We run a neighbourhood shopping service and build our own field equipment. I'd like you to design a small autonomous delivery robot for pavements. It drives to a set place or follows a person, and carries a flag so that people see it over parked cars and hedges. We'd make about 20 a year and repair them in our own depot. It's a mid-priced machine: spend where it keeps the robot running, and nothing that such a small number can't pay back.

It carries 15 kg in one ordinary hand basket, about 450 x 310 mm at the rim and 250 mm high, lifted in over an edge no higher than 600 mm. It should do 6 km/h, climb and stand on 10 degrees, take a 20 mm kerb lip, and turn round on a 1.8 m wide pavement. It needs four hours on a charge, from a 25.6 V supply because that's what our chargers suit. With the flag up, keep it under 950 mm long and 650 mm wide, with the flag's top at least 1 m off the ground. Empty it should weigh 35 kg, so that two people can lift it into a van.

It lives outdoors in rain and summer sun, so the electrics have to meet IP54. Children will pull at it: the flag has to give way from any side and come back, and the locked cargo space has to stand a 400 N pull. Anyone nearby must be able to stop it, and one broken wire must not defeat that stop. When the power is dead, our staff must still be able to push it away and open the cargo space with a key.

**Design reasoning**

**What 15 kg and a kerb ask for**

I size everything for 55 kg: 15 kg of shopping and 40 kg of robot, because the pieces add up to more than the 35 kg wanted.

- Slope: 540 N x sin 10° + 3 % rolling drag = 110 N, or 5.5 N m on each of two 200 mm wheels. Speeding up at 0.5 m/s² makes it 6.9 N m.
- Speed: 160 rpm x 0.628 m = 6.0 km/h.
- Kerb: I take 1 kN on a drive wheel at full speed, an estimate still to be tested.
- Lid: 400 N upward on its grip while locked.

**Layout**

The basket lies lengthwise behind the drive axle, inside the frame's top rail. The electronics box stands under it, the battery ahead of the box, and the computer in the nose. Track is 462 mm, and the castors' swivels are 555 mm behind the axle.

| Choice | Taken | Alternative | Why it loses |
|---|---|---|---|
| Steering | two driven wheels, two castors | four driven fixed wheels | turning on the spot scrubs: 0.7 x 540 N x 0.28 m = 106 N m, about 11 N m a wheel |
| Castor mounting | rocking beam | bolted to the frame | on uneven ground one of four wheels hangs, perhaps a driven one |
| Drive | motor in the hub | 10:1 geared motor | the gear multiplies the motor's drag by ten when a dead robot is pushed |
| Shell | tube frame with separate panels | one moulded body | moulds for 20 a year, and one broken corner costs the whole shell |
| Flag | folding drum and a springy foot | folding drum only | 50 N sideways at the tip puts about 29 N m, or 190 MPa, in a plastic socket |

**Drive wheels**

Each hub holds a direct-drive motor rated at 6 N m, with 15 N m at its peak. The axle stands still and is bolted by its flange to a 12 mm bracket. Its 24 mm neck has a 10 mm bore: 1 kN x 61 mm / 1,316 mm³ = 46 MPa. Even doubled for the fillet, that is 93 MPa, where quenched and tempered 42CrMo4 yields at 650. A 6004 and a 6002 bearing carry the drum.

A spring-applied 12 N m brake holds each wheel; 10 degrees needs 4.7 N m. A latching lever under the belly lifts it for pushing. The cushion tyre slides off outward after the cap and a rim ring, so the motor stays shut.

**Castors that keep the ground**

The beam rocks 5 degrees each way, which moves each swivel about 9 mm up or down. The bought castors add 18 mm of sprung travel for the kerb. They hang under two 30 x 20 x 2 mm ties, heavier than the 20 x 20 x 1.5 mm tube elsewhere.

**A lid that children pull at**

The lid hinges at the rear and opens 80 degrees, where one slotted stay on the right stops it. A gas spring takes about 7.5 of the 9.8 N m of weight, leaving some 4 N to lift at the front edge.

A second stay on the left would slope up across the rear half of that side, and the basket would have to clear it or tip. So the right one works alone. 100 N pushing the open lid back at its front edge make 59 N m, and gas spring and weight add about 4: 63 N m / 0.206 m = 305 N in the stay, or 7 MPa in the 43 mm² beside its slot. The pull is 8.1 mm off the frame's tube, so the M4 screw must clamp the lower bush with 305 N x 8.1 mm / 6 mm = 412 N; drawn to 1.5 N m, it gives about 1.9 kN. How far the lid twists, and whether the bonds at the stay's lug hold, is to be tested.

Grip and striker are screwed to one saddle, so a pull goes straight to the bolt. The lock sits on a 4 mm plate across two bridges. 400 N acting 35 mm behind the rear screws gives 14 N m, or 81 MPa in 65 mm of net width; 6061-T6 yields at 240. The rear bridge gets more: 313 N at each screw, 171 mm from its ends, make 54 N m, or about 105 MPa at the nut holes, where 6063-T6 yields at 170. A separate key lock draws the bolt by a cord when the power is gone.

**A flag that gives way**

The drum folds 90 degrees backward against a torsion spring. For every other direction, 115 mm of the pole's foot is a close-wound spring in a rubber sleeve. It should bend over at about 0.4 N m, to be tested. The lamp's lead runs through the hollow pivot.

**Sun on the shell**

A side panel has one fixed cleat and four that slide. Its longer end is 361 mm from the fixed one, so over 40 K it grows 361 x 72e-6 x 40 = 1.0 mm more than the frame. The seam is 1.5 mm.

**Pieces**

| Family | Material | Process | What it asks of the shape |
|---|---|---|---|
| Frame | aluminium 6063-T6 | sawn, one hoop bent, welded | square ends; sleeves where bolts would crush the tube |
| Trays, box, shelf, face plate | aluminium 5052-H32 | laser cut, most bent | one gauge per piece, open corners |
| Motor and hinge brackets, rocker beam, clevis | aluminium 6061-T6 | milled | few set-ups |
| Hub drums, covers, carriers | aluminium 6061-T6 | turned | seats on one axis |
| Axles | 42CrMo4 | turned, zinc plated | 2 mm fillet at the flange |
| Roof, shoulders, skirts | ASA | vacuum formed, painted | round edges, draft on the skirts |
| Tub, lid liner | ABS | vacuum formed | 3 degrees of draft |
| Flat panels | ASA | laser cut, painted | plain outlines |
| Corner posts, pod, drum, cleats | ASA | filament printed | loads along the layers where possible |
| Window, lenses | acrylic | laser cut, some bent hot | 3 mm sheet |
| Pennant | coated fabric | laser cut, folded | sleeve round the lamp |

Motors, brakes, castors, tyres, battery, lock, gas spring, lidar, cameras, computer and plugs are bought.

**Power, stop and cables**

The battery is 25.6 V x 20 Ah = 512 Wh. At 105 W on the level, 85 % of that lasts 4.1 h.

The stop button on the roof has two contacts on separate leads. One carries the feed of contactor and brakes; the other holds a relay in that feed and the motor driver's torque-off input. Either one stops the robot.

Motor driver and control board sit in a sealed box, and every lead to it ends in a plug in its rear wall. Cameras and lidar plug into the computer. Size, coding and number of pins keep battery, motor and signal plugs apart. The lid's three leads loop round the hinge between two clips and unplug at the right mid post. Motor leads enter through the hollow axles.

**Assembly and service**

1. Weld the frame, then drill the bridges from the hinge seats, so that the lock meets the lid.
2. Fit tray, rocker, skirts and the finished drive units.
3. Add shelf, tail, face plate, lock and nose.
4. Lower box and battery through the hold, then the tub.
5. Hang the finished lid on two shoulder screws, then close the sides and fit the flag.

With the tub out, the battery lifts out after four plugs and one screw.

**Check against the brief**

| Target | Verdict |
|---|---|
| Drives to a place, follows a person | lidar, depth camera, three cameras and satellite receiver fitted; to be tested |
| 15 kg | drives sized for it; tub to be tested |
| Basket | met: 509 x 359 mm at the floor, 294 mm high under the stop button's cover |
| Loading edge 600 mm | met from the left: the side is 548 mm high, and at that height 475 mm are free between the front post and the gas spring, for a level basket 450 mm long. On the right the stay is in the way |
| 950 x 650 mm | met: about 836 mm over the pennant, 550 mm over the wheel caps |
| Turn in 1.8 m | met: about 1.55 m, flag up |
| Flag top 1 m | met: 1,131 mm |
| Flag seen over parked cars | missed behind a roof about 1.45 m high: the pole must grow by some 0.5 m to show the whole flag, and its springs with it, or is a view over bonnets enough? |
| Flag gives way and returns | to be tested |
| 6 km/h | met: 6.0 km/h at 160 rpm; 200 W at 6 N m allow 318 rpm |
| 10 degrees | standing torque met: 4.7 of 12 N m; climbing takes 5.5 of 6 N m, only 8 % spare on a guessed drag, so the motor's heat on a long slope is to be tested, and a stronger motor fitted if it overheats; grip in the wet to be tested |
| 20 mm kerb | missed at a crawl; otherwise to be tested |
| Four hours | not shown: 4.1 h on the level, under 4 % spare on an estimated 105 W, takes a new pack from 90 % to 5 %; hills and cold to be tested, and a larger pack fitted if it falls short |
| 25.6 V | met |
| 35 kg | missed: about 40 kg. Skins of 2 mm instead of 3 would save only about 3 kg (1 mm off 2.8 m²), and the milled brackets weigh under 2 kg in all, so they can't give the 5 kg; may a ramp into the van, no steeper than 10 degrees, replace the lift? |
| IP54, summer sun | the eye boards are only varnished, the light boards varnished and hooded; all first need sealed housings; then to be tested |
| 400 N on the lid | plate at 81 of 240 MPa, bridge at 105 of 170; printed saddle to be tested |
| Anyone nearby can stop it | one button, 641 mm up in the middle of the roof; reach on the move to be tested, with a button on each side if it fails |
| Stop survives one broken wire | two channels; to be tested |
| Push and open without power | provided; to be tested |
| Repair in your depot | tyres, battery and box come out by screws and plugs; nose, tail and lid are bonded, so how to renew their panels has to be worked out |
| 20 a year, mid-priced | no moulds for injection; not costed |

At a crawl both castors can't climb a square 20 mm kerb together. With about 125 N on each, the pull is 2 x 125 x 4/3 = 333 N, or 16.7 N m a wheel against 15. By my estimate it gets over at 2 km/h or faster, or askew. So the drive program takes every kerb askew and at 2 km/h or faster. One castor at a time needs 167 N, at most 12 N m on the nearer wheel, but at a crawl also a grip of 0.8, which wet paving won't give; at 2 km/h the loaded robot's 8.5 J is over three times the 2.5 J that lifts that castor 20 mm. This has to be tested in the wet.

Other trade-offs are mine too. The drive wheels have only their tyres as springs. The shell sheds rain but is open underneath, so each unit inside needs its own protection. The depth camera sees the ground only from about 145 mm ahead of the nose. A child's foot there goes unseen and fits under the belly, 84 mm up, so the drive program sets off at a crawl. That alone doesn't guard the foot, and this need is missed: a pressure-sensitive edge across the nose and both wheels, hung just clear of a 20 mm kerb, must cut the drives. How it hangs from the frame ahead of the wheels, how it joins the stop circuit, and how far it must yield while the robot stops have to be worked out; the stopping distance has to be tested. The painted shell takes much filling and sanding by hand.

The model that follows still lacks the edge across the nose and the sealed housings for the light and eye boards. It can't be released without them, nor at 40 kg unless you accept the ramp, nor with this pole unless a view over bonnets is enough.

design.py (build123d, millimetres) builds the pieces and their assembly, and ends with product, the parts list, where each made piece names the folder of its shop programs. Its other words: bodies: what moves as one, the first standing still; joins: how the copies of a body hold; joints: a tree, each at 0 in the pose drawn; stops: copies that meet at the end of a range; loops: pins that close a linkage; rolls: how it runs on the floor; springs: their two ends; cables: drawn only; order: each copy with the way it comes from, and how far; show: about six seconds of the product at work; along: threaded on before the wire is fixed; bends: pressed aside as the other moves; carries: the load of its use; yearly: how many are made in a year; spec: the ratings, loads, sizes and flows of such a product; drives: what moves each axis; tools: tool points with their payload. Part 1 of 6:

FILE: design.py
"""A pavement delivery robot. x to its right, y forward, z up; the origin is on the floor under the middle of the drive axle."""
from collections import namedtuple
from functools import cache
from math import asin, atan2, cos, degrees, hypot, radians, sin, sqrt, tan

from build123d import *

SIDES = (1, -1)  # right, left
UP = (Align.CENTER, Align.CENTER, Align.MIN)
DOWN = (Align.CENTER, Align.CENTER, Align.MAX)
CUT, KEEP = Mode.SUBTRACT, Mode.INTERSECT
FAR, LEAD = 1000, 0.5  # beyond the robot; a lead-in chamfer
CLEAR = {2.2: 2.6, 2.9: 3.2, 3: 3.4, 4: 4.5, 4.2: 4.5, 5: 5.5, 6: 6.6}  # clearance holes
PILOT = {2.2: 1.7, 2.9: 2.3, 4.2: 3.3}  # for tapping screws
CLINCH_HOLE, STANDOFF_HOLE, RIVET_HOLE, RIVET_HEAD = 5.4, 4.2, 6, 7  # M4 clinch nut, M3 clinch standoff, countersunk M4 rivet nut

# Body
HALF_W, FLAT_W = 254, 197  # half widths over the side panels and over the roof
REAR, FRONT, ROOF, BELT = -690, 92, 626, 283
ROOF_R, BEVEL = 103, 76  # radius of the roof's ends; depth of the black bevel round the side panels
SKIN, BOND, BED, SEAM = 3, 0.1, 0.2, 0.4  # wall of the panels, glue line, glue line on a formed shell, closed seam
WAIST = ROOF - ROOF_R  # where the roof's curves begin
PANEL_TOP = ROOF - BEVEL
FACET = hypot(BEVEL, HALF_W - FLAT_W)  # width of the bevel
FACET_ANGLE = degrees(atan2(BEVEL, HALF_W - FLAT_W))
LID_FRONT, LID_FRONT_LOW, LID_GAP = -92, -133, 1.5  # the slanted seam in the shoulder; at 50 C the lid has grown 1.2 more than the frame
SEAM_LAP, LAP_PLAY, LEDGE_BOND, SEAM_SEAL, SEAM_SQUEEZE = 5, 1, 18, (8, 6), 1.5  # a ledge with a seal, and the posts, reach under the lid's front edge
CHIN_TOP = 356
FACE_HALF, PANEL_INSET = FLAT_W - 1, BEVEL + 1  # the posts reach a millimetre round their creases
SHOULDER_INSET, PANEL_SEAM = PANEL_INSET - 2, 1.5  # 40 K make a side panel's longer end grow 1 into its seam
RIB_L, RIB_DEEP, RIB_T, RIB_SPOTS = 440, 12, 5, ((-365, 542.5), (-225, 288.5))  # behind a side panel's upper and lower edge
POST_WALL, POST_PAD, POST_LAP, POST_TOP = 7, 11, 10, 515  # corner posts
LIGHT_W, LIGHT_PITCH, LIGHT_FOOT, LIGHT_REAR, LIGHT_FRONT, LIGHT_DEEP = 14, 38, 294, 176, 214, 8
TAIL_Z, TRIM_H, LENS_H, LENS_BACK, LAMP_W, LENS_STOP = 485, 7, 21, 5, 126, 7
SILL_W, SILL_FOOT, SILL_TOP, SILL_WALL = 385, 470, 511, 2.5
GUARD_R, GUARD_WALL, GUARD_GAP = 6.3, 2, 0.5  # in the dark gap under the lid's rear edge
HOOD_W, HOOD_H, HOOD_OUT, HOOD_BLEND, HOOD_SCREW, CAMERA_D, CAMERA_DIP = 38, 40, 14, 1.5, 15, 16, 32
HOOD_Y, HOOD_Z, REAR_HOOD_Z = -302, 517, 440
HOOD_HOLE, HOOD_LAND = (20, 30), 1.2
EYE_X, EYE_Z, EYE_D, EYE_BORE, PUPIL_D = 140, 408, 90, 66, 40

# Skirt
LEDGE, CREASE, BELLY, BELLY_R, DRAFT = 13, 254, 84, 82, 1.5
BELT_ANGLE = degrees(atan2(LEDGE, BELT - CREASE))
SKIRT_SEAM, BELT_LIP = -75, 10
ARCH_R, ARCH_TOP, ARCH_X, ARCH_CORNER = 126, 236, 192, 35
POCKET_Y, POCKET_Z, POCKET_L, POCKET_H, POCKET_DEEP, POCKET_HOLE_Y = -437, 212, 182, 32, 1.5, -70
POCKET_SLOT, POCKET_SLOT_Y, POCKET_WELL_D, POCKET_WELL_DEEP, POCKET_WALL = (6, 24), 85, 25, 3, 2.5
RELEASE_Y = -35  # the second lock, in the left pocket
VENT_X, VENT_ZS, VENT_L, VENT_H = 150, (202, 212, 222), 58, 5
SIGN_X, SIGN_Z, SIGN = 128, 215, (96, 62, 2)
CASTOR_HOLE_X, CASTOR_HOLE_R, BRAKE_GAP_X, BRAKE_GAP_Y = 102, 98, 130.5, 62  # openings in the belly
LEAD_GAP_X, LEAD_GAP_Y = 86, 18  # notch in belly and tray, up which a drive's lead comes in
BELLY_SCREWS_REAR = [(s * 70, y) for y in (-426, -222) for s in SIDES]
BELLY_SCREWS_FRONT = [(s * 70, 0) for s in SIDES]

# Frame of welded square tube
TUBE, TUBE_WALL, TIE_W, TIE_WALL = 20, 1.5, 30, 2  # the two ties over the rocker are wider and thicker
HALF = TUBE / 2
RAIL_X, RAIL_Z, STRINGER_Z, TOP_Z = 140, 160, 272, 502
CROSS_Z = STRINGER_Z - TUBE
TAIL_Y, NOSE_Y, STUB_Y = -662, 70, -320
POST_X, POST_YS, HOOP_R, HOOP_END = 210, (-430, -20), 60, 10
HANGER_YS, HANGER_IN, NOSE_HANGER_X = (-565, -200), 35, 80
CROSS_YS, CROSS_L, BUMPER_L = (*HANGER_YS, *POST_YS), 484, 340
HANGER_X = HALF_W + LEDGE - HANGER_IN
BRIDGE_YS, POD_FOOT_X, LOCK_FOOT_X = (-62, 0), 68, 29
CLEAT_ZS, EAR_ZS, TRAY_SCREW_YS, TUB_SCREW_YS = (312, 450), (340, 426), (-410, -280, -150), (-500, -200)
CLEAT_FOOT, SHELF_SCREW_YS, FACE_FOOT_Y, FACE_SET = 36, (-18, 20), 72, 2  # the face is set from the hinges, on shims and in slots
HOOP_CLEAT_YS, SLIDE_FOOT, SLIDE_NECK, SLIDE_PLAY, SLIDE_GAP, KEEPER_L, KEEPER_BACK, KEEPER_WALL = (-250, -460), 28, 16, 1, 0.2, 34, 1.5, 2

# Trays and electrics
SHEET, THICK_SHEET, BEND_R, GROMMET_D = 2, 3, 2, 16
TRAY_REAR, TRAY_FRONT, TRAY_Z = -440, 20, BELLY + SKIN + BOND
TRAY_X, FLOOR_Z = RAIL_X - HALF, TRAY_Z + SHEET
TRAY_WINDOWS, WALL_WINDOWS, WALL_WINDOW_ZS = ((82, -411, -241), (82, -165, -55), (55, -24, 8)), ((-420, -292), (-268, -162), (-140, -64)), (100, 148)
BATTERY, BATTERY_Y, BATTERY_PLAY, PAD_T = (240, 150, 140), -110, 1, 10
BATTERY_SOCKETS = {"power": (55, -40), "charge": (60, 20), "key": (-60, -40), "gauge": (-60, 20)}
CHOCK_T, CHOCK_H, CHOCK_FLOOR, CHOCK_LIP, CHOCK_PAD, CHOCK_GAP, CHOCK_PEG = 10, 30, 3, 18, 3, 2, 5
CHOCK_PEGS = [(s * 100, -8) for s in SIDES]
BATTERY_Z = FLOOR_Z + CHOCK_FLOOR
BOX, BOX_Y, BOX_SHEET, BOX_RIM, BOX_GASKET, MOUNT_H = (220, 150, 110), -331, 1.5, 14, 1.5, 15
LIMITER_D, LIMITER_T, SEAL_WASHER, SMALL_WASHER, CLIP_H = 7, 1, 0.8, 0.5, 8  # rings that stop the box's lid; nylon washers M4 and M3; a cable's height in its clip
BOX_Z = FLOOR_Z + MOUNT_H
BOX_MOUNTS = [(sx * 98, sy * 62) for sx in SIDES for sy in SIDES]
BOX_SCREWS = [(x, s * (BOX[1] / 2 + 8)) for x in (-90, 0, 90) for s in SIDES] + [(s * (BOX[0] / 2 + 8), 0) for s in SIDES]
# The angle between a connector's two keys; the plug's thread, its pitch and depth, its body, and the height of an angled one's lead; the socket's thread, its pitch, and its hexagon
Connector = namedtuple("Connector", "code thread pitch deep grip length elbow panel panel_pitch flats")
M8, M12, M20 = (8, 1, 7, 10, 32, 14, 12, 1, 14), (12, 1, 9, 15, 38, 20, 16, 1.5, 19), (20, 1, 9, 25, 48, 22, 25, 1.5, 29)
SIGNAL, PULSES, SAFETY, FEED, CHARGE, NETWORK, VIDEO = (Connector(code, *M12) for code in range(45, 360, 45))
PAIR, COIL, LATCH, GAUGE = (Connector(code, *M8) for code in range(72, 360, 72))
POWER, PHASES, COAX = Connector(120, *M20), Connector(240, *M20), Connector(0, 6.35, 0.7, 6, 10, 24, 0, 0, 0, 0)  # the last is SMA, 1/4-36
CODINGS = {SIGNAL: ("front lights", "rear lights"), PULSES: ("left encoder", "right encoder"), SAFETY: ("stop A", "stop B"), FEED: ("computer", "supply"), CHARGE: ("charge",),
           NETWORK: ("router", "network", "lidar"), VIDEO: ("rear camera", "left camera", "right camera", "depth camera"), PAIR: ("key", "speaker", "lid A", "lid B"),
           COIL: ("left brake", "right brake"), LATCH: ("lock",), GAUGE: ("gauge",), POWER: ("battery", "power"), PHASES: ("left motor", "right motor"), COAX: ("antenna", "lid antenna")}
KIND = {name: kind for kind, names in CODINGS.items() for name in names}
SOCKET_FACE, SOCKET_BACK = 4, -10
UPPER_ROW, LOWER_ROW, SOCKET_PITCH = 92, 54, 25  # in the box's rear wall
BOARD_LEADS = {"left brake": -60, "lock": -43, "front lights": -26, "stop A": -12, "stop B": -1, "rear lights": 14, "computer": 33, "right brake": 54}  # and the x of their plugs on the control board
SIGNAL_SOCKETS = {**{name: (SOCKET_PITCH * (k - 3.5), UPPER_ROW) for k, name in enumerate(BOARD_LEADS)}, "left encoder": (-28, LOWER_ROW), "right encoder": (2, LOWER_ROW), "gauge": (-88, LOWER_ROW)}
POWER_SOCKETS = {"left motor": (-62, LOWER_ROW), "right motor": (36, LOWER_ROW), "battery": (80, LOWER_ROW)}
DRIVER, DRIVER_AT, DRIVER_HOLES = (150, 97, 31), (-13, -4), [(sx * 68, sy * 38) for sx in SIDES for sy in SIDES]
CONTACTOR, CONTACTOR_AT, FUSE, FUSE_AT, UNIT_HOLES = (38, 46, 44), (86, 26), (24, 44, 22), (86, -26), [(0, -15), (0, 15)]
CONTROL, CONTROL_HOLES, BOARD = (150, 120), [(sx * 69, sy * 55) for sx in SIDES for sy in SIDES], 1.6  # it stands over the driver
CONTROL_PLUGS = {**{name: (x, -36) for name, x in BOARD_LEADS.items()}, "supply": (62, 4), "return": (57, 4), "coil": (48, 44), "driver": (-10, 46), "gauge": (-62, -8)}
LIGHT_PLUGS = {"supply": (0, 17), "lamp 1": (24, 17), "lamp 2": (-24, 17), "strip 1": (27, -17), "strip 2": (9, -17), "strip 3": (-9, -17), "strip 4": (-27, -17)}
LIGHT_BOARD, LIGHT_BOARD_HOLES, HOLDER_H, HOLDER_HOOD = (90, 50), [(sx * 40, sy * 20) for sx in SIDES for sy in SIDES], 10, 23
EYE_HOLES, EYE_STANDOFF, CONTROL_STANDOFF = [(sx * 17, sy * 17) for sx in SIDES for sy in SIDES], 14, 70
SHELF_Z, SHELF_REAR, SHELF_FRONT = STRINGER_Z + HALF, -30, 32  # the battery lifts out behind it
COMPUTER, COMPUTER_AT, COMPUTER_HOLES = (130, 58, 105), (60, -1), [(sx * 50, sy * 17) for sx in SIDES for sy in SIDES]
COMPUTER_SOCKETS = {name: (26 * (k % 4 - 1.5), 26 * (k // 4) - 13) for k, name in enumerate(("router", "rear camera", "left camera", "right camera", "depth camera", "lidar", "speaker", "supply"))}
ROUTER, ROUTER_AT, ROUTER_HOLES, ROUTER_SOCKETS = (84, 30, 76), (-70, -1), [(s * 30, 0) for s in SIDES], {"network": (20, 0), "antenna": (-20, 0)}
FACE_Y, FACE_W, DECK_Z, DECK_REAR = 60, 380, TOP_Z + HALF + SHEET, -78
DEPTH_CAMERA, DEPTH_LENS, DEPTH_DIP, DEPTH_CAMERA_HOLES = (90, 25, 24), (79, 468), 30, [(s * 22.5, 0) for s in SIDES]  # it sees the ground from 145 ahead of the nose
DEPTH_HOOD, DEPTH_CUT, BOOT_T, BOOT_GAP = (-66, 66, 430, 499), (-50, 50, 458, 491), 4, 3
LIGHT_BOARD_Z, TAIL_BOARD_AT = 425, (70, 370)
FACE_CABLE_HOLES = [(s * EYE_X, EYE_Z) for s in SIDES]
DECK_CABLE_HOLE, CORD_HOLE, FACE_WINDOW, DECK_WINDOW = (32, 32), (-90, 30), (10, 172, 300, 352), (104, 178, -66, 46)

# Drive wheels
WHEEL_R, TYRE_W, TRACK, TREADS, TREAD_W, TREAD_DEEP, TREAD_SKEW = 100, 50, 231, 36, 2.4, 2, 25
CAP_R, CAP_TOP, CAP_WALL, CAP_DOME = 89, 41, 2, (94, 26)  # the last are the half axes of its dome
RIDGE_HIGH, RIDGE_R, RIDGE_ARC = 3, 5, 220  # the ridge across the cap: its height in the middle, and its radii across and along
SEAT_D, RIM_D, RIM_T, BEAD, ROTOR_D, STACK, STATOR_D, STATOR_BORE = 146, 156, 3, 23, 128, 15, 115, 70
BEARING_BORE, BEARING_D, BEARING_W, BEARING_Z = 20, 42, 12, 21  # 6004, in the cover
END_BORE, END_D, END_W = 15, 32, 9  # 6002, in the drum
DRUM_FACE, DRUM_BOSS_D, DRUM_END, END_PLAY = 24, 40, 35, 0.3
COVER_FACE, COVER_BOSS_D, COVER_END, COVER_PCD, COVER_SCREWS, SEAL_D, SEAL_W = -BEAD - RIM_T, 52, -36, 137, 6, 35, 7
ENCODER_BORE, ENCODER_D, ENCODER_W, HUB_D, HUB_AF, HUB_BORE, HUB_END, HUB_FLATS_END = 42, 64, 10, 34, 30, 25, -59, -50.5
BRAKE_D, BRAKE_W, BRAKE_PCD, LEVER_R, LEVER_ANGLE, LEVER_THROW = 94, 22, 76, 68, 210, 20
BRACKET_T, BRACKET_Y, BRACKET_R, BRACKET_ARM_T, BRACKET_STEP = 12, 46, 50, 10, 76
BRACKET_IN = RAIL_X + HALF - TRACK
BRACKET_OUT = BRACKET_IN + BRACKET_T
BRACKET_BOLTS = [(s * BRACKET_Y, z - WHEEL_R) for z in (RAIL_Z, STRINGER_Z) for s in SIDES]
AXLE_END, AXLE_SPIGOT, AXLE_NECK, AXLE_MID, AXLE_BORE, AXLE_FILLET, CABLE_SLOT = BRACKET_IN - 0.5, 22, 24, 18, 10, 2, (-18, -4)
FLANGE_D, FLANGE_T, FLANGE_PCD, DOWEL_D, DOWEL_L, GLAND_THREAD, GLAND_PITCH = 48, 8, 36, 5, 16, 16, 1.5
KEY, KEY_L, KEY_Z, CARRIER_END = 6, 14, 8, 17
WELL_PCD, WELL_ANGLES, BRAKE_ANGLES, READER_R = 116, (45, 135), (30, 150, 270), 41
REFLECTOR, REFLECTOR_R, REFLECTOR_SUNK, REFLECTOR_ANGLES = (38, 10, 3), 49, 1.5, (122, 270)
DRUM_MOUTH, COVER_SPIGOT, SPIGOT_WALL, TYRE_BORE = -BEAD, -17, 6, SEAT_D - 4
O_RING_D, O_RING_CORD, O_GROOVE = 125, 2, (-21.5, -18.8)  # squeezed 25 %, in a groove filled to 78 %
TYRE_RIBS, TYRE_RIB_D, TYRE_RIB_DEEP, BEAD_SQUEEZE = 12, 10, 3, TYRE_W / 2 - BEAD  # the ribs in the tyre's bore carry 15 N m with 0.13 MPa; each side of its bead is squeezed
CAP_RING_D, CAP_GROOVE, CAP_VENT_Z = 37, (29.5, 32.2), DRUM_END + 1  # the O-ring that grips the wheel's cap, squeezed 20 %

# Castors and their rocker
CASTOR_R, CASTOR_W, CASTOR_H, CASTOR_X, CASTOR_Y, TRAIL, LEG_BACK, LEG_AHEAD = 50, 32, 124, 100, -555, 35, 19, 30
SWING_Y, SWING_Z, SWING, CUSHION_D, CUSHION_Y = 26, 91, 14, 18, 9  # the pivot of a castor's swing arm, its travel in degrees, and its spring
CASTOR_HOLES = [(sx * 30, sy * 23) for sx in SIDES for sy in SIDES]
ROCK, ROCKER_Z, BEAM_L, BEAM_W, BEAM_T, BOSS_R, BOSS_W, BEAM_WINDOW = 5, 121, 296, 66, 8, 12, 44, 34
CLEVIS_T, EAR_T, TIE_Y, CLEVIS_X, CLEVIS_WINDOW, PIN_D, BUSH_D = 10, 12, 35, 22, 40, 12, 14
EAR_IN = BOSS_W / 2 + 1.2
BUFFER_H = 5.1

# Hold and lid
HOLD_Y, HOLD_DRAFT, HOLD_FILLET = -379, 3, 14
RIM_Z = TOP_Z + HALF
RIM_X, RIM_REAR, RIM_FRONT, RIM_R = 218, -668, -101, 66
MOUTH, MOUTH_R, SEAL_WIDE, SEAL_T = (382, 532), 46, 8, 8
TUB_GAP, TUB_PAD, TUB_PAD_YS = 7.4, (18, 80), (-510, -250)  # the tub hangs by its rim; foam on the stringers takes up what its floor is off
LINER_Z, LINER_TOP, LINER_DRAFT, LINER_R, LINER_X, LINER_REAR, LINER_FRONT = 520.5, 604, 3, 35, 218, -664, -98
BOW_T, FRONT_BOW_Y, BOW_YS, BOW_FOOT, HARNESS_X, CABLE_WAY = 6, -168, (-270, -520), 566, 135, 11
LOOP_TOP, LOOP_FOOT, CORNER_GAP = 542, 480, 178  # the loop of the lid's leads: the heights of its clips, and the x of the lower one
HINGE_X, HINGE_Y, HINGE_Z, KNUCKLE_R, HINGE_PIN, ARM_T, ARM_END, ARM_SCREW_YS = 105, -681, 519, 5, 5, 8, -535, (-595, -550)
HINGE_W, HINGE_T, HINGE_EARS, HINGE_SCREW, HINGE_SHOULDER, LID_OPEN = 40, 7, 24, 12, 18, 80
STRUT_X, STRUT_L, STRUT_SPARE, STRUT_TOP_Y = -229, 365, 4, -566  # the stay stops the lid before the gas spring is right out
LUG_X, LUG_T, LUG_H, LUG_SCREW = -POST_X, 12, 30.5, 15
LUG_TOP, STUD_D, STUD_COLLAR, STUD_JOURNAL, STUD_TIP = LUG_H + 7, 6, 3, 6.2, 2.2
LUG_BOSS = LUG_X - STRUT_X - STUD_JOURNAL / 2 - STUD_COLLAR  # from the lug's middle to the face of its boss
STRUT_TOP = Vector(STRUT_X, STRUT_TOP_Y, LINER_Z + SKIN + LUG_H)
HINGE = Vector(0, HINGE_Y, HINGE_Z)
STRUT_TOP_OPEN = HINGE + (STRUT_TOP - HINGE).rotate(Axis.X, LID_OPEN)
STRUT_FOOT_Y = POST_YS[0] - HALF - LUG_H
STRUT_FOOT = Vector(STRUT_X, STRUT_FOOT_Y, STRUT_TOP_OPEN.Z - sqrt((STRUT_L - STRUT_SPARE) ** 2 - (STRUT_FOOT_Y - STRUT_TOP_OPEN.Y) ** 2))
STRUT_SHUT = (STRUT_TOP - STRUT_FOOT).length
STAY_W, STAY_T, STAY_SLOT, STAY_BUSH_D, STAY_JOURNAL = 18, 4, 7.3, 7, 4.4
STAY_SEAT = POST_X + LUG_BOSS + STUD_COLLAR  # where the journals of its stud and its bush begin
STAY_COLLAR = STAY_SEAT - POST_X - HALF
STAY_TOP, STAY_PIN = (Vector(STAY_SEAT + STAY_JOURNAL / 2, y, z) for y, z in ((-395, STRUT_TOP.Z), (-385, TOP_Z)))
STAY_SHUT, STAY_OPEN = ((HINGE + (STAY_TOP - HINGE).rotate(Axis.X, angle) - STAY_PIN).length for angle in (0, LID_OPEN))
LOCK_Y, LOCK_L, LOCK_W, LOCK_PLATE_T, LOCK_SET = -91, 54, 42, 4, 3  # the lock's plate is set in slots, and shimmed for height
BOLT_Z, BOLT_W, BOLT_H, BOLT_THROW = 538, 10, 12, 12  # drawn back, it is 3.6 clear of the striker
LOCK_Z, LOCK_HOLES = RIM_Z + LOCK_PLATE_T, [(s * 15, LOCK_Y + y) for s in SIDES for y in (8, 44)]
SADDLE_W, SADDLE_CHEEK, SADDLE_HEAD, STRIKER_W, STRIKER_TOP, STRIKER_PLAY = 72, 12, 13, 76, 570, 4
STRIKER_Y = LINER_FRONT + SEAM
STRIKER_SCREWS = [(s * (SADDLE_W - SADDLE_CHEEK) / 2, z) for s in SIDES for z in (534, 562)]
COVER_HOLE, CAP_SCREWS = 32, [(s * 25, s * 12) for s in SIDES]  # in the liner, under the stop button

# Pod, grip and stop button
POD_W, POD_TOP, POD_NOSE, POD_NOSE_R = 112, 647, 80, 48
POD_BEND_Y, POD_BEND_R = 0, 105  # the pod's front curves down with the roof
POD_FOOT_ROUND = 0.7  # the feather edges of its band and its cap are rounded off
CREST, CROWN, CROWN_ROUND = 660, 6, 5  # the white top: its highest line, how far it falls to the sides, and the round of its edge
CROWN_NOSE_Y, CROWN_NOSE_R, CROWN_TAIL_Y, CROWN_TAIL_R, DIMPLE, DIMPLE_ANGLE = 4, 91, -85, 800, (30, 7, 1.5), 48
GRIP_Y, GRIP_R, GRIP_TAIL, GRIP_STEM_R, GRIP_RIM = -129, 54, -189, 36, 3
GRIP_SCREWS = [(s * 17, y) for s in SIDES for y in (-148, -118)]
DISH_Y, DISH_FRONT, DISH_R, DISH_FLOOR_R, DISH_DEEP, DISH_ROUND = -138, -98, 97, 62, 12, 10
LIDAR_Y, LIDAR_Z, LIDAR_W, LIDAR_H, DOME_R, STOP_Y, STOP_HOLE = -15, 617, 65, 60, 22, -299, 16.2
STOP_FLANGE, STOP_GASKET, STOP_SEAT = 21, 1, 0.8  # the gasket under the stop button, as cut and as squeezed
LIDAR_HOLES = [(sx * 24, LIDAR_Y + sy * 18) for sx in SIDES for sy in SIDES]
POD_SCREWS, POD_SEAT = [(s * 44, y) for s in SIDES for y in (-46, -16)], 632
ANTENNA, ANTENNA_Z = (36, 36, 9), POD_TOP - 10
ANTENNA_Y, LIDAR_LEAD_Y, SADDLE_WAY, COUPLING_ZS = -117, -59, (-106, 589), {"lid A": 348, "lid B": 364, "lid antenna": 380}

# Flag; its own y runs up the pole, and z = 0 is the side panel's face
FLAG_Y, FLAG_Z, FLAG_LEAN, FLAG_R, FLAG_T, FLAG_FOLD = -559, 502, 9, 27, 15, 90
POLE_D, POLE_BORE, POLE_OUT, POLE_AHEAD, POLE_TOP, PENNANT_FOOT, PENNANT_TOP = 8, 6, 8, 13, 464, 472, 628
STEM_FOOT, STEM_TOP, STEM_W, STEM_D = 14, 52, 22, 12.5  # the drum's tapered socket
# The pole's lowest length is a spring as thick as the pole, in a black sleeve; it bends so many degrees toward the body and away
WHIP_WIRE, WHIP_PITCH, WHIP_FOOT, WHIP_FREE, WHIP_IN, WHIP_OUT, WHIP_SLEEVE = 1.8, 1.85, 25, 115, 70, 90, (7.7, 8.5)
FERRULE_BORE, FERRULE_IN_SPRING, FERRULE_IN_POLE = 2.5, 10, 12
FERRULE_FOOT = STEM_TOP + WHIP_FREE
POLE_FOOT = FERRULE_FOOT + FERRULE_IN_SPRING
FLAG_BOSS_R, FLAG_BOSS_T, FLAG_FLOOR, FLAG_SCREW, PIVOT_D, PIVOT_END, PIVOT_CLIP = 22, 1, 10.5, 19, 10, 8.5, -17
LAMP_SPIGOT, CAP_SOCKET, CLOTH = 30, 4, 0.5
SPRING_CLOCK, LUG_AT, LUG_HALF, LUG_R, LUG_DOWN = 315, 60, 32, 15, -2.5  # degrees, and the inner radius and the tip of the drum's lug
SPRING_R, SPRING_WIRE, SPRING_PITCH, SPRING_TURNS, SPRING_LEG, SPRING_Z, SPRING_PRELOAD = 13, 1.5, 1.8, 4, 16, 2.1, 50
ARBOR_D, PEG_D, PEG_OUT = 22, 5, 12.5  # the coil settles on its arbor and keeps 39 degrees of its preload: 0.10 N m upright, 0.33 folded
PEG_L = 7  # the drum's peg winds the spring while the lug still rides on the base


# ---------------------------------------------------------------- shared forms

def across_x(x):
    """A sketch plane at x whose coordinates are y and z."""
    return Plane.YZ.offset(x)


def across_y(y):
    """A sketch plane at y whose coordinates are x and z; its normal points rearward."""
    return Plane.XZ.offset(-y)


def level(z):
    return Plane.XY.offset(z)


def block(x0, x1, y0, y1, z0, z1, mode=Mode.ADD):
    """A box between two corners."""
    with Locations(((x0 + x1) / 2, (y0 + y1) / 2, (z0 + z1) / 2)):
        return Box(abs(x1 - x0), abs(y1 - y0), abs(z1 - z0), mode=mode)


def side_profile(inset, x):
    with BuildSketch(across_x(x)) as profile:
        Polygon((REAR + inset, inset), (FRONT - inset, inset), (FRONT - inset, ROOF - inset), (REAR + inset, ROOF - inset), align=None)
        fillet(profile.vertices().group_by(Axis.Y)[-1], ROOF_R - inset)
    return profile.sketch


@cache
def hull(inset=0.0, past=0.0):
    """The upper body as one solid, inset from the skin; past carries the bevel on beyond the side panels."""
    crease = FLAT_W - inset * tan(radians(FACET_ANGLE / 2))
    with BuildPart() as body:
        extrude(side_profile(inset, 0), amount=crease)
        extrude(side_profile(inset, crease), amount=HALF_W - inset + past - crease, taper=FACET_ANGLE)
        mirror(about=Plane.YZ)
    return body.part


def plan_corners(out):
    """The body's outline from above, moved outward by out."""
    end, side = out * tan(radians(FACET_ANGLE / 2)), out * tan(radians(45 - FACET_ANGLE / 2))
    half = [(FLAT_W + end, REAR - out), (HALF_W + out, REAR + BEVEL - side), (HALF_W + out, FRONT - BEVEL + side), (FLAT_W + end, FRONT + out)]
    return half + [(-x, y) for x, y in reversed(half)]


def plan(out, z):
    with BuildSketch(level(z)) as outline:
        Polygon(*plan_corners(out), align=None)
    return outline.sketch


@cache
def skirt_form(inset=0.0, top=CREASE):
    """The skirt below its bevel as one solid."""
    with BuildPart() as body:
        extrude(plan(LEDGE - inset + (top - CREASE) * tan(radians(DRAFT)), top), amount=BELLY + inset - top, taper=DRAFT)
        fillet(body.edges().group_by(Axis.Z)[0], BELLY_R - inset)
    return body.part


@cache
def belt_form(inset=0.0, foot=CREASE):
    """The skirt's bevel as one solid."""
    with BuildPart() as body:
        lean = radians(BELT_ANGLE)
        extrude(plan((BELT - foot) * tan(lean) - inset / cos(lean), foot), amount=BELT - inset - foot, taper=BELT_ANGLE)
        fillet(body.edges().group_by(Axis.Z)[-1], 2 * SKIN - inset)
    return body.part


def arch_profile(grow=0.0):
    """A wheel arch from the side: round behind the wheel, open ahead."""
    with BuildSketch() as arch:
        with Locations((0, ARCH_TOP - ARCH_R)):
            Circle(ARCH_R + grow)
        Polygon((-ARCH_R - grow, 0), (2 * FRONT, 0), (2 * FRONT, ARCH_TOP + grow), (0, ARCH_TOP + grow), (0, ARCH_TOP - ARCH_R), (-ARCH_R - grow, ARCH_TOP - ARCH_R), align=None)
    return arch.sketch


def arch_front(side, grow=0.0):
    """A wheel arch from ahead."""
    inner, outer = side * (ARCH_X - grow), side * 1.25 * HALF_W
    with BuildSketch(across_y(2 * FRONT)) as front:
        Polygon((inner, 0), (outer, 0), (outer, ARCH_TOP + grow), (inner, ARCH_TOP + grow), align=None)
        fillet(front.vertices().sort_by_distance((inner, ARCH_TOP))[0], ARCH_CORNER + grow)
    return front.sketch


@cache
def arch_room(grow=0.0):
    """The room of the right wheel."""
    with BuildPart() as room:
        extrude(across_x(ARCH_X - grow) * arch_profile(grow), amount=WHEEL_R)
        extrude(arch_front(1, grow), amount=4 * FRONT, mode=KEEP)
    return room.part


def pod_plan(z):
    """Pod and grip from above."""
    half = POD_W / 2
    with BuildSketch(level(z)) as outline:
        Polygon((-half, GRIP_TAIL + half), (half, GRIP_TAIL + half), (half, POD_NOSE), (-half, POD_NOSE), align=None)
        fillet(outline.vertices().group_by(Axis.Y)[-1], POD_NOSE_R)
        with Locations((0, GRIP_TAIL + half)):
            Circle(half)
    return outline.sketch


def pod_side(rise):
    """What lies under the pod's shoulder line, raised by rise."""
    with BuildSketch(Plane.YZ) as side:
        with Locations((POD_BEND_Y, POD_TOP - POD_BEND_R)):
            Circle(POD_BEND_R + rise)
        Polygon((2 * GRIP_TAIL, WAIST), (POD_BEND_Y, WAIST), (POD_BEND_Y, POD_TOP + rise), (2 * GRIP_TAIL, POD_TOP + rise), align=None)
    return side.sketch


def aim(point, way, x_dir=None):
    """A place whose z points along way."""
    return Location(Plane(origin=point, z_dir=way, x_dir=x_dir))


def polar(r, angle):
    return r * cos(radians(angle)), r * sin(radians(angle))


def rod(d, z0, z1, mode=Mode.ADD, at=((0, 0),)):
    """Cylinders along z."""
    with Locations(*[(x, y, (z0 + z1) / 2) for x, y in at]):
        return Cylinder(d / 2, abs(z1 - z0), mode=mode)


def bore(d, start, way, depth, mode=CUT):
    """A cylinder from a point along a way."""
    with Locations(aim(start, way)):
        return Cylinder(d / 2, depth, align=UP, mode=mode)


def lead_in(d, mouth, way):
    """Chamfers the mouth of a bore."""
    with Locations(aim(mouth, way)):
        return Cone(d / 2 + LEAD, d / 2, LEAD, align=UP, mode=CUT)


def half_section(*points):
    """A sketch of (radius, z) points, to revolve about z."""
    with BuildSketch(Plane.XZ) as section:
        Polygon(*points, align=None)
    return section.sketch


def outline(plane, *points, radius=0):
    with BuildSketch(plane) as shape:
        Polygon(*points, align=None)
        if radius:
            fillet(shape.vertices(), radius)
    return shape.sketch


def rounded(plane, x0, x1, y0, y1, radius):
    return outline(plane, (x0, y0), (x1, y0), (x1, y1), (x0, y1), radius=radius)


def folded(plane, thickness, radius, *points):
    """The section of a bent sheet whose middle runs through points."""
    with BuildSketch(plane) as section:
        make_face(section_rim(points, thickness, radius))
    return section.sketch


def section_rim(points, thickness, radius):
    with BuildLine() as middle:
        FilletPolyline(*points, radius=radius + thickness / 2)
    sides = [middle.wire().offset_2d(thickness / 2, side=side, closed=False) for side in (Side.LEFT, Side.RIGHT)]
    ends = [[min((side @ 0, side @ 1), key=lambda p: (p - Vector(end)).length) for side in sides] for end in (points[0], points[-1])]
    return [*sides[0].edges(), *sides[1].edges(), *(Edge.make_line(*pair) for pair in ends)]


def mirrored(part):
    with BuildPart() as other:
        add(mirror(part, Plane.YZ, mode=Mode.PRIVATE))
    return other.part


# ---------------------------------------------------------------- skirt

def skirt_shell():
    with BuildPart() as shell:
        add(skirt_form())
        add(skirt_form(SKIN, CREASE + 1), mode=CUT)
        add([arch_room(), mirrored(arch_room())], mode=CUT)
    return shell.part


def make_rear_skirt():
    with BuildPart() as skirt:
        add(skirt_shell())
        block(-FAR, FAR, SKIRT_SEAM - SEAM, FAR, 0, FAR, CUT)
        rod(2 * CASTOR_HOLE_R, 0, RAIL_Z, CUT, [(s * CASTOR_HOLE_X, CASTOR_Y) for s in SIDES])
        rod(CLEAR[5], 0, RAIL_Z, CUT, BELLY_SCREWS_REAR)
        extrude(pocket_outline(0, 0), amount=FAR, both=True, mode=CUT)
    return skirt.part


def brake_gap(side):
    corners = [(BRAKE_GAP_X, -ARCH_R), (ARCH_X + 20, -ARCH_R), (ARCH_X + 20, BRAKE_GAP_Y), (BRAKE_GAP_X, BRAKE_GAP_Y),
               (BRAKE_GAP_X, LEAD_GAP_Y), (LEAD_GAP_X, LEAD_GAP_Y), (LEAD_GAP_X, -LEAD_GAP_Y), (BRAKE_GAP_X, -LEAD_GAP_Y)]
    return outline(level(0), *[(side * x, y) for x, y in corners[::side]], radius=8)


def make_front_skirt():
    with BuildPart() as skirt:
        add(skirt_shell())
        block(-FAR, FAR, -FAR, SKIRT_SEAM + SEAM, 0, FAR, CUT)
        for s in SIDES:
            extrude(brake_gap(s), amount=RAIL_Z - 40, dir=(0, 0, 1), mode=CUT)
        rod(CLEAR[5], 0, RAIL_Z, CUT, BELLY_SCREWS_FRONT)
        with BuildSketch(across_y(FRONT)):
            with Locations(*[(s * VENT_X, z) for s in SIDES for z in VENT_ZS]):
                SlotOverall(VENT_L, VENT_H)
        extrude(amount=-2 * LEDGE, mode=CUT)
    return skirt.part


def belt_mouth():
    return outline(level(CREASE), *plan_corners(-BELT_LIP), radius=8)


def belt_ring():
    with BuildPart() as ring:
        add(belt_form(0, CREASE + BOND))
        add(belt_form(SKIN, CREASE - 1), mode=CUT)
        extrude(belt_mouth(), amount=BELT, dir=(0, 0, 1), mode=CUT)
    return ring.part


def make_rear_belt():
    with BuildPart() as belt:
        add(belt_ring())
        block(-FAR, FAR, SKIRT_SEAM - SEAM, FAR, 0, FAR, CUT)
    return belt.part


def make_front_belt():
    with BuildPart() as belt:
        add(belt_ring())
        block(-FAR, FAR, -FAR, SKIRT_SEAM + SEAM, 0, FAR, CUT)
    return belt.part


def make_skirt_hanger():
    """Bonded across the skirt and its bevel, and screwed up to the frame; x = 0 is the skirt's crease."""
    wall, seat, lean = SKIN + BOND, CROSS_Z - HALF, radians(BELT_ANGLE)
    foot, top, back = seat - 38, BELT - wall, HALF + 3 - HANGER_IN
    knee = -wall / cos(lean)
    with BuildPart() as hanger:
        extrude(outline(Plane.XZ, (-HANGER_IN - 8, seat), (-HANGER_IN - 8, seat - 20), (-14, foot), (-wall - (CREASE - foot) * tan(radians(DRAFT)), foot), (-wall, CREASE - 1), (knee, CREASE),
                        (knee - (top - 2 - CREASE) * tan(lean), top - 2), (knee - (top - CREASE) * tan(lean) - 2, top), (back, top), (back, seat)), amount=15, both=True)
        rod(PILOT[4.2], seat - 24, seat, CUT, [(-HANGER_IN, 0)])
    return hanger.part


def pocket_outline(grow, x):
    return rounded(across_x(x), POCKET_Y - POCKET_L / 2 - grow, POCKET_Y + POCKET_L / 2 + grow, POCKET_Z - POCKET_H / 2 - grow, POCKET_Z + POCKET_H / 2 + grow, 6 + grow)


POCKET_FACE = SKIN - POCKET_DEEP
POCKET_SEAT = POCKET_FACE - POCKET_WELL_DEEP


def side_pocket(*fittings):
    """Fills the opening in the skirt's side, all but flush; z = 0 is the skirt's inner face, x runs along the robot."""
    back, spots = POCKET_SEAT - POCKET_WALL, [(y, 0) for y in fittings]
    with BuildPart() as pocket:
        with BuildSketch(level(back)):
            RectangleRounded(POCKET_L + 16, POCKET_H + 16, 14)
        extrude(amount=-back - BOND)
        with BuildSketch(level(back)):
            RectangleRounded(POCKET_L - 2 * SEAM, POCKET_H - 2 * SEAM, 6 - SEAM)
        extrude(amount=POCKET_FACE - back)
        with BuildSketch(level(POCKET_FACE)):  # the slot at its front end, and a well for each fitting
            with Locations((POCKET_SLOT_Y, 0)):
                RectangleRounded(*POCKET_SLOT, 2)
            with Locations(*spots):
                Circle(POCKET_WELL_D / 2)
        extrude(amount=-POCKET_WELL_DEEP, mode=CUT)
        rod(16.3, back, 0, CUT, spots)
    return pocket.part


def make_side_pocket():
    return side_pocket(POCKET_HOLE_Y)


def make_key_pocket():
    return side_pocket(POCKET_HOLE_Y, RELEASE_Y)


def make_sign_plate():
    with BuildPart() as sign:
        with BuildSketch():
            RectangleRounded(*SIGN[:2], 12)
        extrude(amount=SIGN[2])
    return sign.part


def make_right_wheel_well():
    """Lines the arch, and roofs the brake and the encoder; under the axle it is open, so that water and grit fall out."""
    wall_in, wall_out, seat, hood = ARCH_X + 0.6, ARCH_X + 3.6, TRACK + BRACKET_OUT, BRAKE_D / 2 + 1.5
    with BuildPart() as well:
        add(arch_room(-0.6))
        add(arch_room(-3.6), mode=CUT)
        add(skirt_form(), mode=KEEP)
        extrude(Plane((seat, 0, WHEEL_R), (0, 1, 0), (1, 0, 0)) * sector(hood, hood + SKIN, *WELL_ANGLES, 0), amount=wall_out - seat, dir=(1, 0, 0))
        for y, z in (polar(WELL_PCD / 2, a) for a in WELL_ANGLES):
            bore(16, (seat, y, WHEEL_R + z), (1, 0, 0), wall_out - seat, Mode.ADD)
            bore(PILOT[4.2], (seat, y, WHEEL_R + z), (1, 0, 0), 20)
        bore(ENCODER_D + 3, (seat, 0, WHEEL_R), (1, 0, 0), WHEEL_R / 2)
        block(seat, wall_out + 1, -ENCODER_D / 2 - 1.5, ENCODER_D / 2 + 1.5, 0, WHEEL_R, CUT)
        for s in SIDES:
            bore(CLEAR[3], (wall_in, s * 10, WHEEL_R + READER_R), (1, 0, 0), 5)
        block(wall_in - 20, wall_in - 1, -9, 9, WHEEL_R + BRAKE_D / 2, WHEEL_R + BRAKE_D / 2 + 8, CUT)  # way out for the encoder's lead and plug
    return well.part


def make_left_wheel_well():
    return mirrored(make_right_wheel_well())


# ---------------------------------------------------------------- panels and corner posts

REAR_FACET = Plane(((FLAT_W + HALF_W) / 2, REAR + BEVEL / 2, 0), (HALF_W - FLAT_W, BEVEL, 0), (BEVEL, FLAT_W - HALF_W, 0))
FRONT_FACET = Plane(((FLAT_W + HALF_W) / 2, FRONT - BEVEL / 2, 0), (FLAT_W - HALF_W, BEVEL, 0), (BEVEL, HALF_W - FLAT_W, 0))


def hood_holes(x, z):
    with Locations((x, z)):
        with Locations((0, 1)):
            RectangleRounded(*HOOD_HOLE, 4, mode=CUT)
        with Locations((-HOOD_SCREW, 4), (HOOD_SCREW, 4)):
            Circle(CLEAR[2.2] / 2, mode=CUT)


def side_panel(side):
    with BuildPart() as panel:
        with BuildSketch(across_x(side * HALF_W)):
            add(Plane.YZ.to_local_coords(side_profile(PANEL_INSET + PANEL_SEAM, 0)))
            Polygon((-FAR, 0), (FAR, 0), (FAR, BELT + SEAM), (-FAR, BELT + SEAM), align=None, mode=CUT)
            hood_holes(HOOD_Y, HOOD_Z)
            if side > 0:
                with Locations((FLAG_Y, FLAG_Z)):
                    Circle(FLAG_BOSS_R + PANEL_SEAM, mode=CUT)
        extrude(amount=SKIN, dir=(-side, 0, 0))
    return panel.part


def make_right_panel():
    return side_panel(1)


def make_left_panel():
    return side_panel(-1)


def make_panel_rib():
    """Bonded on edge behind a side panel, of the same plastic, so that both grow alike"""
    with BuildPart() as rib:
        extrude(outline(level(-RIB_T / 2), (0, -RIB_L / 2), (RIB_DEEP, RIB_DEEP - RIB_L / 2), (RIB_DEEP, RIB_L / 2 - RIB_DEEP), (0, RIB_L / 2)), amount=RIB_T, dir=(0, 0, 1))
    return rib.part


def make_rear_panel():
    with BuildPart() as panel:
        with BuildSketch(across_y(REAR)):
            with Locations((0, (BELT + SEAM + TAIL_Z) / 2)):
                Rectangle(2 * (FACE_HALF - SEAM), TAIL_Z - BELT - SEAM)
            hood_holes(0, REAR_HOOD_Z)
        extrude(amount=-SKIN)
    return panel.part


def make_chin_panel():
    with BuildPart() as panel:
        block(SEAM - FACE_HALF, FACE_HALF - SEAM, FRONT - SKIN, FRONT, BELT + SEAM, CHIN_TOP)
    return panel.part


def make_window():
    with BuildPart() as window:
        block(SEAM - FACE_HALF, FACE_HALF - SEAM, FRONT - SKIN, FRONT, CHIN_TOP + SEAM, WAIST - SEAM)
    return window.part


def make_eye_ring():
    with BuildPart() as ring:
        rod(EYE_D, 0, SKIN)
        rod(EYE_BORE, 0, SKIN, CUT)
    return ring.part


def make_eye_pupil():
    with BuildPart() as pupil:
        rod(PUPIL_D, 0, SKIN)
    return pupil.part

def corner_post(facet, light, y0, y1, top):
    """The bevel between y0 and y1, with laps behind the panels on both sides and two channels for light strips."""
    lap = SKIN + BOND
    with BuildPart() as post:
        add(hull())
        block(FLAT_W - POST_LAP, FAR, y0, y1, BELT + SEAM, top, KEEP)
        add(hull(POST_WALL), mode=CUT)
        extrude(side_profile(PANEL_INSET, HALF_W - lap), amount=2 * lap, mode=CUT)
        extrude(side_profile(BEVEL + POST_LAP + 4, 0), amount=FAR, mode=CUT)
        with BuildPart(mode=CUT):
            block(0, FACE_HALF, y0, y1, 0, FAR)
            extrude(side_profile(lap, 0), amount=FAR, mode=CUT)
        with BuildSketch(facet.offset(-SKIN)):
            with Locations((0, LIGHT_FOOT + light / 2)):
                Rectangle(LIGHT_PITCH + LIGHT_W + 8, light + 8)
        extrude(amount=SKIN - POST_PAD)
        for width, length, deep in ((LIGHT_W + 2 * BOND, light + 2 * BOND, lap), (LIGHT_W - 3, light - 4, LIGHT_DEEP)):
            with BuildSketch(facet):
                with Locations(*[(s * LIGHT_PITCH / 2, LIGHT_FOOT + light / 2) for s in SIDES]):
                    Rectangle(width, length)
            extrude(amount=-deep, mode=CUT)
        with BuildSketch(facet):  # for the leads
            with Locations(*[(s * LIGHT_PITCH / 2, LIGHT_FOOT + 8) for s in SIDES]):
                Circle(4)
        extrude(amount=-2 * POST_PAD, mode=CUT)
    return post.part


def make_right_rear_post():
    seat = LENS_BACK + SKIN + BOND
    with BuildPart() as post:
        add(corner_post(REAR_FACET, LIGHT_REAR, -FAR, REAR + 2 * BEVEL, POST_TOP))
        with BuildSketch(REAR_FACET.offset(-SKIN)):  # wall behind the red lens
            with Locations((-2, (TAIL_Z - 8 + POST_TOP) / 2)):
                Rectangle(FACET - 14, POST_TOP - TAIL_Z + 8)
        extrude(amount=SKIN - POST_PAD)
        with BuildSketch(REAR_FACET.offset(1)):
            with Locations((-LENS_STOP - 10, TAIL_Z + 20)):
                Rectangle(FACET + 20, 40)
        extrude(amount=-seat - 1, mode=CUT)
        block(0, SILL_W / 2 + BOND, -FAR, 0, SILL_FOOT - BOND, FAR, CUT)
        block(0, FLAT_W, -FAR, REAR + seat, TAIL_Z, FAR, CUT)
    return post.part


def make_left_rear_post():
    return mirrored(make_right_rear_post())


def lid_seam(shift, way):
    """What lies ahead of (way 1) or behind (way -1) the lid's front seam, from the side."""
    slope = (LID_FRONT - LID_FRONT_LOW) / BEVEL
    low, high = (LID_FRONT_LOW + shift - 20 * slope, PANEL_TOP - 20), (LID_FRONT + shift, ROOF)
    return outline(Plane.YZ, low, high, (high[0], FAR), (way * FAR, FAR), (way * FAR, 0), (low[0], 0))


EAR_BACK = POST_YS[1] + HALF + FACE_SET


def make_right_front_post():
    back = EAR_BACK
    with BuildPart() as post:
        add(corner_post(FRONT_FACET, LIGHT_FRONT, 2 * LID_FRONT, FAR, FAR))
        extrude(lid_seam(-SEAM_LAP, -1), amount=FAR, both=True, mode=CUT)
        with BuildPart(mode=CUT):  # leaves a lap under the lid's shoulder
            extrude(lid_seam(LID_GAP / 2, -1), amount=FAR, both=True)
            block(0, FLAT_W, -FAR, LID_FRONT + LID_GAP / 2, 0, FAR)
            add(hull(SKIN + LAP_PLAY, 8), mode=CUT)
        for z in EAR_ZS:  # ears that reach back to the frame
            extrude(outline(level(z - 8), (POST_X - 8, back), (POST_X + 8, back), (POST_X + 8, back + 24), (HALF_W - SKIN - 1, back + 24), (HALF_W - SKIN - 1, FRONT - BEVEL + 1), (HALF_W - 18, FRONT - BEVEL + 14),
                            (POST_X - 4, back + 42), (POST_X - 8, FRONT - 17), (FLAT_W - 2, FRONT - 7), (FLAT_W - 2, back + 18)), amount=16, dir=(0, 0, 1))
            bore(PILOT[4.2], (POST_X, back, z), (0, 1, 0), 22)
    return post.part


def make_left_front_post():
    return mirrored(make_right_front_post())


def diffuser(length):
    with BuildPart() as strip:
        Box(LIGHT_W, length, SKIN, align=DOWN)
    return strip.part


def make_rear_diffuser():
    return diffuser(LIGHT_REAR)


def make_front_diffuser():
    return diffuser(LIGHT_FRONT)


def make_tail_sill():
    face = REAR + LENS_BACK + SKIN + BOND
    with BuildPart() as sill:
        block(-SILL_W / 2, SILL_W / 2, REAR + SKIN + BOND, face + SILL_WALL, SILL_FOOT, SILL_TOP)
        block(-FAR, FAR, REAR, face, TAIL_Z, FAR, CUT)
        with BuildSketch(across_y(face)):
            with Locations((0, TAIL_Z + TRIM_H + LENS_H / 2)):
                SlotOverall(LAMP_W - 6, 8)
            with Locations(*[(x, TOP_Z) for x in HINGE_SCREW_XS]):  # for the tips of the hinges' screws
                Circle(4)
        extrude(amount=-SILL_WALL, mode=CUT)
    return sill.part


SIDE_GUARD_IN = HINGE_X + HINGE_EARS / 2 + GUARD_GAP


def guard(length):
    """Curved about the hinge's axis, which is its x: the lid's rear edge runs round it a millimetre off, so no finger and no rain gets in"""
    lens_top, lens_back = TAIL_Z + TRIM_H + LENS_H + BOND - HINGE_Z, REAR + LENS_BACK + SKIN + BOND - HINGE_Y
    with BuildPart() as strip:
        extrude(Plane.YZ * sector(GUARD_R - GUARD_WALL, GUARD_R, 80, 270, 0), amount=length / 2, both=True)
        block(-length / 2, length / 2, lens_back, 0.5, SILL_TOP + BOND - HINGE_Z, GUARD_WALL - GUARD_R - 0.3)
        block(-FAR, FAR, -FAR, lens_back, -FAR, lens_top, CUT)
    return strip.part


def make_middle_guard():
    return guard(2 * (HINGE_X - HINGE_EARS / 2 - GUARD_GAP))


def make_side_guard():
    return guard(SILL_W / 2 - SIDE_GUARD_IN)


TRIM_SECTION = [(0, 0), (LENS_BACK + SKIN, 0), (LENS_BACK + SKIN, TRIM_H - 2 * BOND), (LENS_BACK, TRIM_H - 2 * BOND), (0, 1)]
MITRE = FACET_ANGLE / 2
CORNER_TRIM_L = FACET - LENS_STOP - 2 * BOND


def trim(x0, x1, mitred):
    """The sloped strip under the red bar, along x; mitred lists the ends, -1 and 1, that meet a corner."""
    with BuildPart() as strip:
        extrude(outline(across_x(x0), *TRIM_SECTION), amount=x1 - x0, dir=(1, 0, 0))
        for end in mitred:
            x = x1 if end > 0 else x0
            extrude(outline(Plane.XY, (x, 0), (x, 20), (x - end * 20 * tan(radians(MITRE)), 20)), amount=TRIM_H, both=True, mode=CUT)
    return strip.part


def make_tail_trim():
    return trim(BOND - FLAT_W, FLAT_W - BOND, SIDES)


def make_right_trim():
    return trim(0, CORNER_TRIM_L, [-1])


def make_left_trim():
    return trim(-CORNER_TRIM_L, 0, [1])


LENS_MID = LENS_BACK + SKIN / 2
LENS_KNEE = (FLAT_W - LENS_MID * tan(radians(MITRE)), REAR + LENS_MID)
LENS_WRAP = CORNER_TRIM_L - LENS_MID * tan(radians(MITRE))
LENS_LINE = [(LAMP_W / 2 + BOND, LENS_KNEE[1]), LENS_KNEE, tuple(a + b for a, b in zip(LENS_KNEE, polar(LENS_WRAP, FACET_ANGLE)))]


def make_tail_lens():
    with BuildPart() as lens:
        extrude(folded(Plane.XY, SKIN, SKIN, *LENS_LINE), amount=LENS_H / 2, both=True)
    return lens.part


def make_lamp_lens():
    with BuildPart() as lens:
        Box(LAMP_W, LENS_H, SKIN, align=DOWN)
    return lens.part


HOOD_SLOPE = HOOD_OUT / tan(radians(CAMERA_DIP))  # height of the face that looks down
CAMERA_PLACE = aim((0, (HOOD_SLOPE - HOOD_H) / 2 + 1, HOOD_OUT / 2 + tan(radians(CAMERA_DIP))), (0, -sin(radians(CAMERA_DIP)), cos(radians(CAMERA_DIP))), (1, 0, 0))


def make_camera_hood():
    """y is up, z points out of the panel."""
    brow = HOOD_SLOPE - HOOD_H / 2
    with BuildPart() as hood:
        with BuildSketch(Plane.YZ):
            with BuildLine():
                Polyline((HOOD_H / 2, 0), (-HOOD_H / 2, 0), (brow, HOOD_OUT))
                TangentArc((brow, HOOD_OUT), (HOOD_H / 2, 0), tangent=(1, -0.1))
            make_face()
        extrude(amount=HOOD_W / 2, both=True)
        fillet(hood.edges().filter_by_position(Axis.Z, 1, FAR), HOOD_BLEND)
        block(-HOOD_W, HOOD_W, -HOOD_H, HOOD_LAND / tan(radians(CAMERA_DIP)) - HOOD_H / 2, 0, HOOD_OUT, CUT)  # its feather edge is left off
        with Locations(CAMERA_PLACE):
            Cylinder(CAMERA_D / 2 - 1.5, 2 * HOOD_H, mode=CUT)
            with Locations((0, 0, -1.5)):
                Cylinder(CAMERA_D / 2 + BOND, HOOD_H, align=DOWN, mode=CUT)
        rod(PILOT[2.2], 0, 9, CUT, [(s * HOOD_SCREW, 4) for s in SIDES])
    return hood.part


def cleat(length, foot, neck, tip):
    """Its foot holds a panel from behind; a screw through the frame draws it in."""
    with BuildPart() as piece:
        with BuildSketch():
            RectangleRounded(foot, foot, foot / 6)
        extrude(amount=SKIN)
        with Locations((0, 0, SKIN)):
            Cone(neck / 2, tip / 2, length - SKIN, align=UP)
        rod(PILOT[4.2], 0, length, CUT)
    return piece.part


SIDE_CLEAT_L = HALF_W - SKIN - BOND - KEEPER_BACK - SLIDE_GAP - POST_X - HALF
REAR_CLEAT_L = TAIL_Y - HALF - REAR - SKIN - BOND


def make_side_cleat():
    return cleat(SIDE_CLEAT_L, SLIDE_FOOT, SLIDE_NECK, SLIDE_NECK - 2)


def make_cleat_keeper():
    """Bonded behind a side panel; a cleat's foot slides in it along x, and has play across. One of a panel's five is bonded to its cleat too"""
    room, lips = SLIDE_FOOT / 2 + SLIDE_PLAY, KEEPER_BACK + SKIN + 2 * SLIDE_GAP
    with BuildPart() as keeper:
        Box(KEEPER_L, 2 * (room + KEEPER_WALL), lips + KEEPER_WALL, align=UP)
        block(-KEEPER_L, KEEPER_L, -room, room, KEEPER_BACK, lips, CUT)
        block(-KEEPER_L, KEEPER_L, -SLIDE_NECK / 2 - SLIDE_PLAY, SLIDE_NECK / 2 + SLIDE_PLAY, lips, FAR, CUT)
    return keeper.part


def make_rear_cleat():
    return cleat(REAR_CLEAT_L, CLEAT_FOOT, 22, 16)


def roof_sheet(half, y0, y1):
    with BuildPart() as sheet:
        extrude(side_profile(0, 0), amount=half, both=True)
        extrude(side_profile(SKIN, 0), amount=FAR, both=True, mode=CUT)
        block(-FAR, FAR, y0, y1, WAIST, FAR, KEEP)
    return sheet.part


COWL_HOLE = (LIDAR_W + 3, LIDAR_Y - LIDAR_W / 2 - 12, LIDAR_Y + LIDAR_W / 2 + 4)  # width, rear and front edge
COWL_HOLE_ANGLE = degrees(asin((COWL_HOLE[2] - FRONT + ROOF_R) / (ROOF_R - SKIN)))
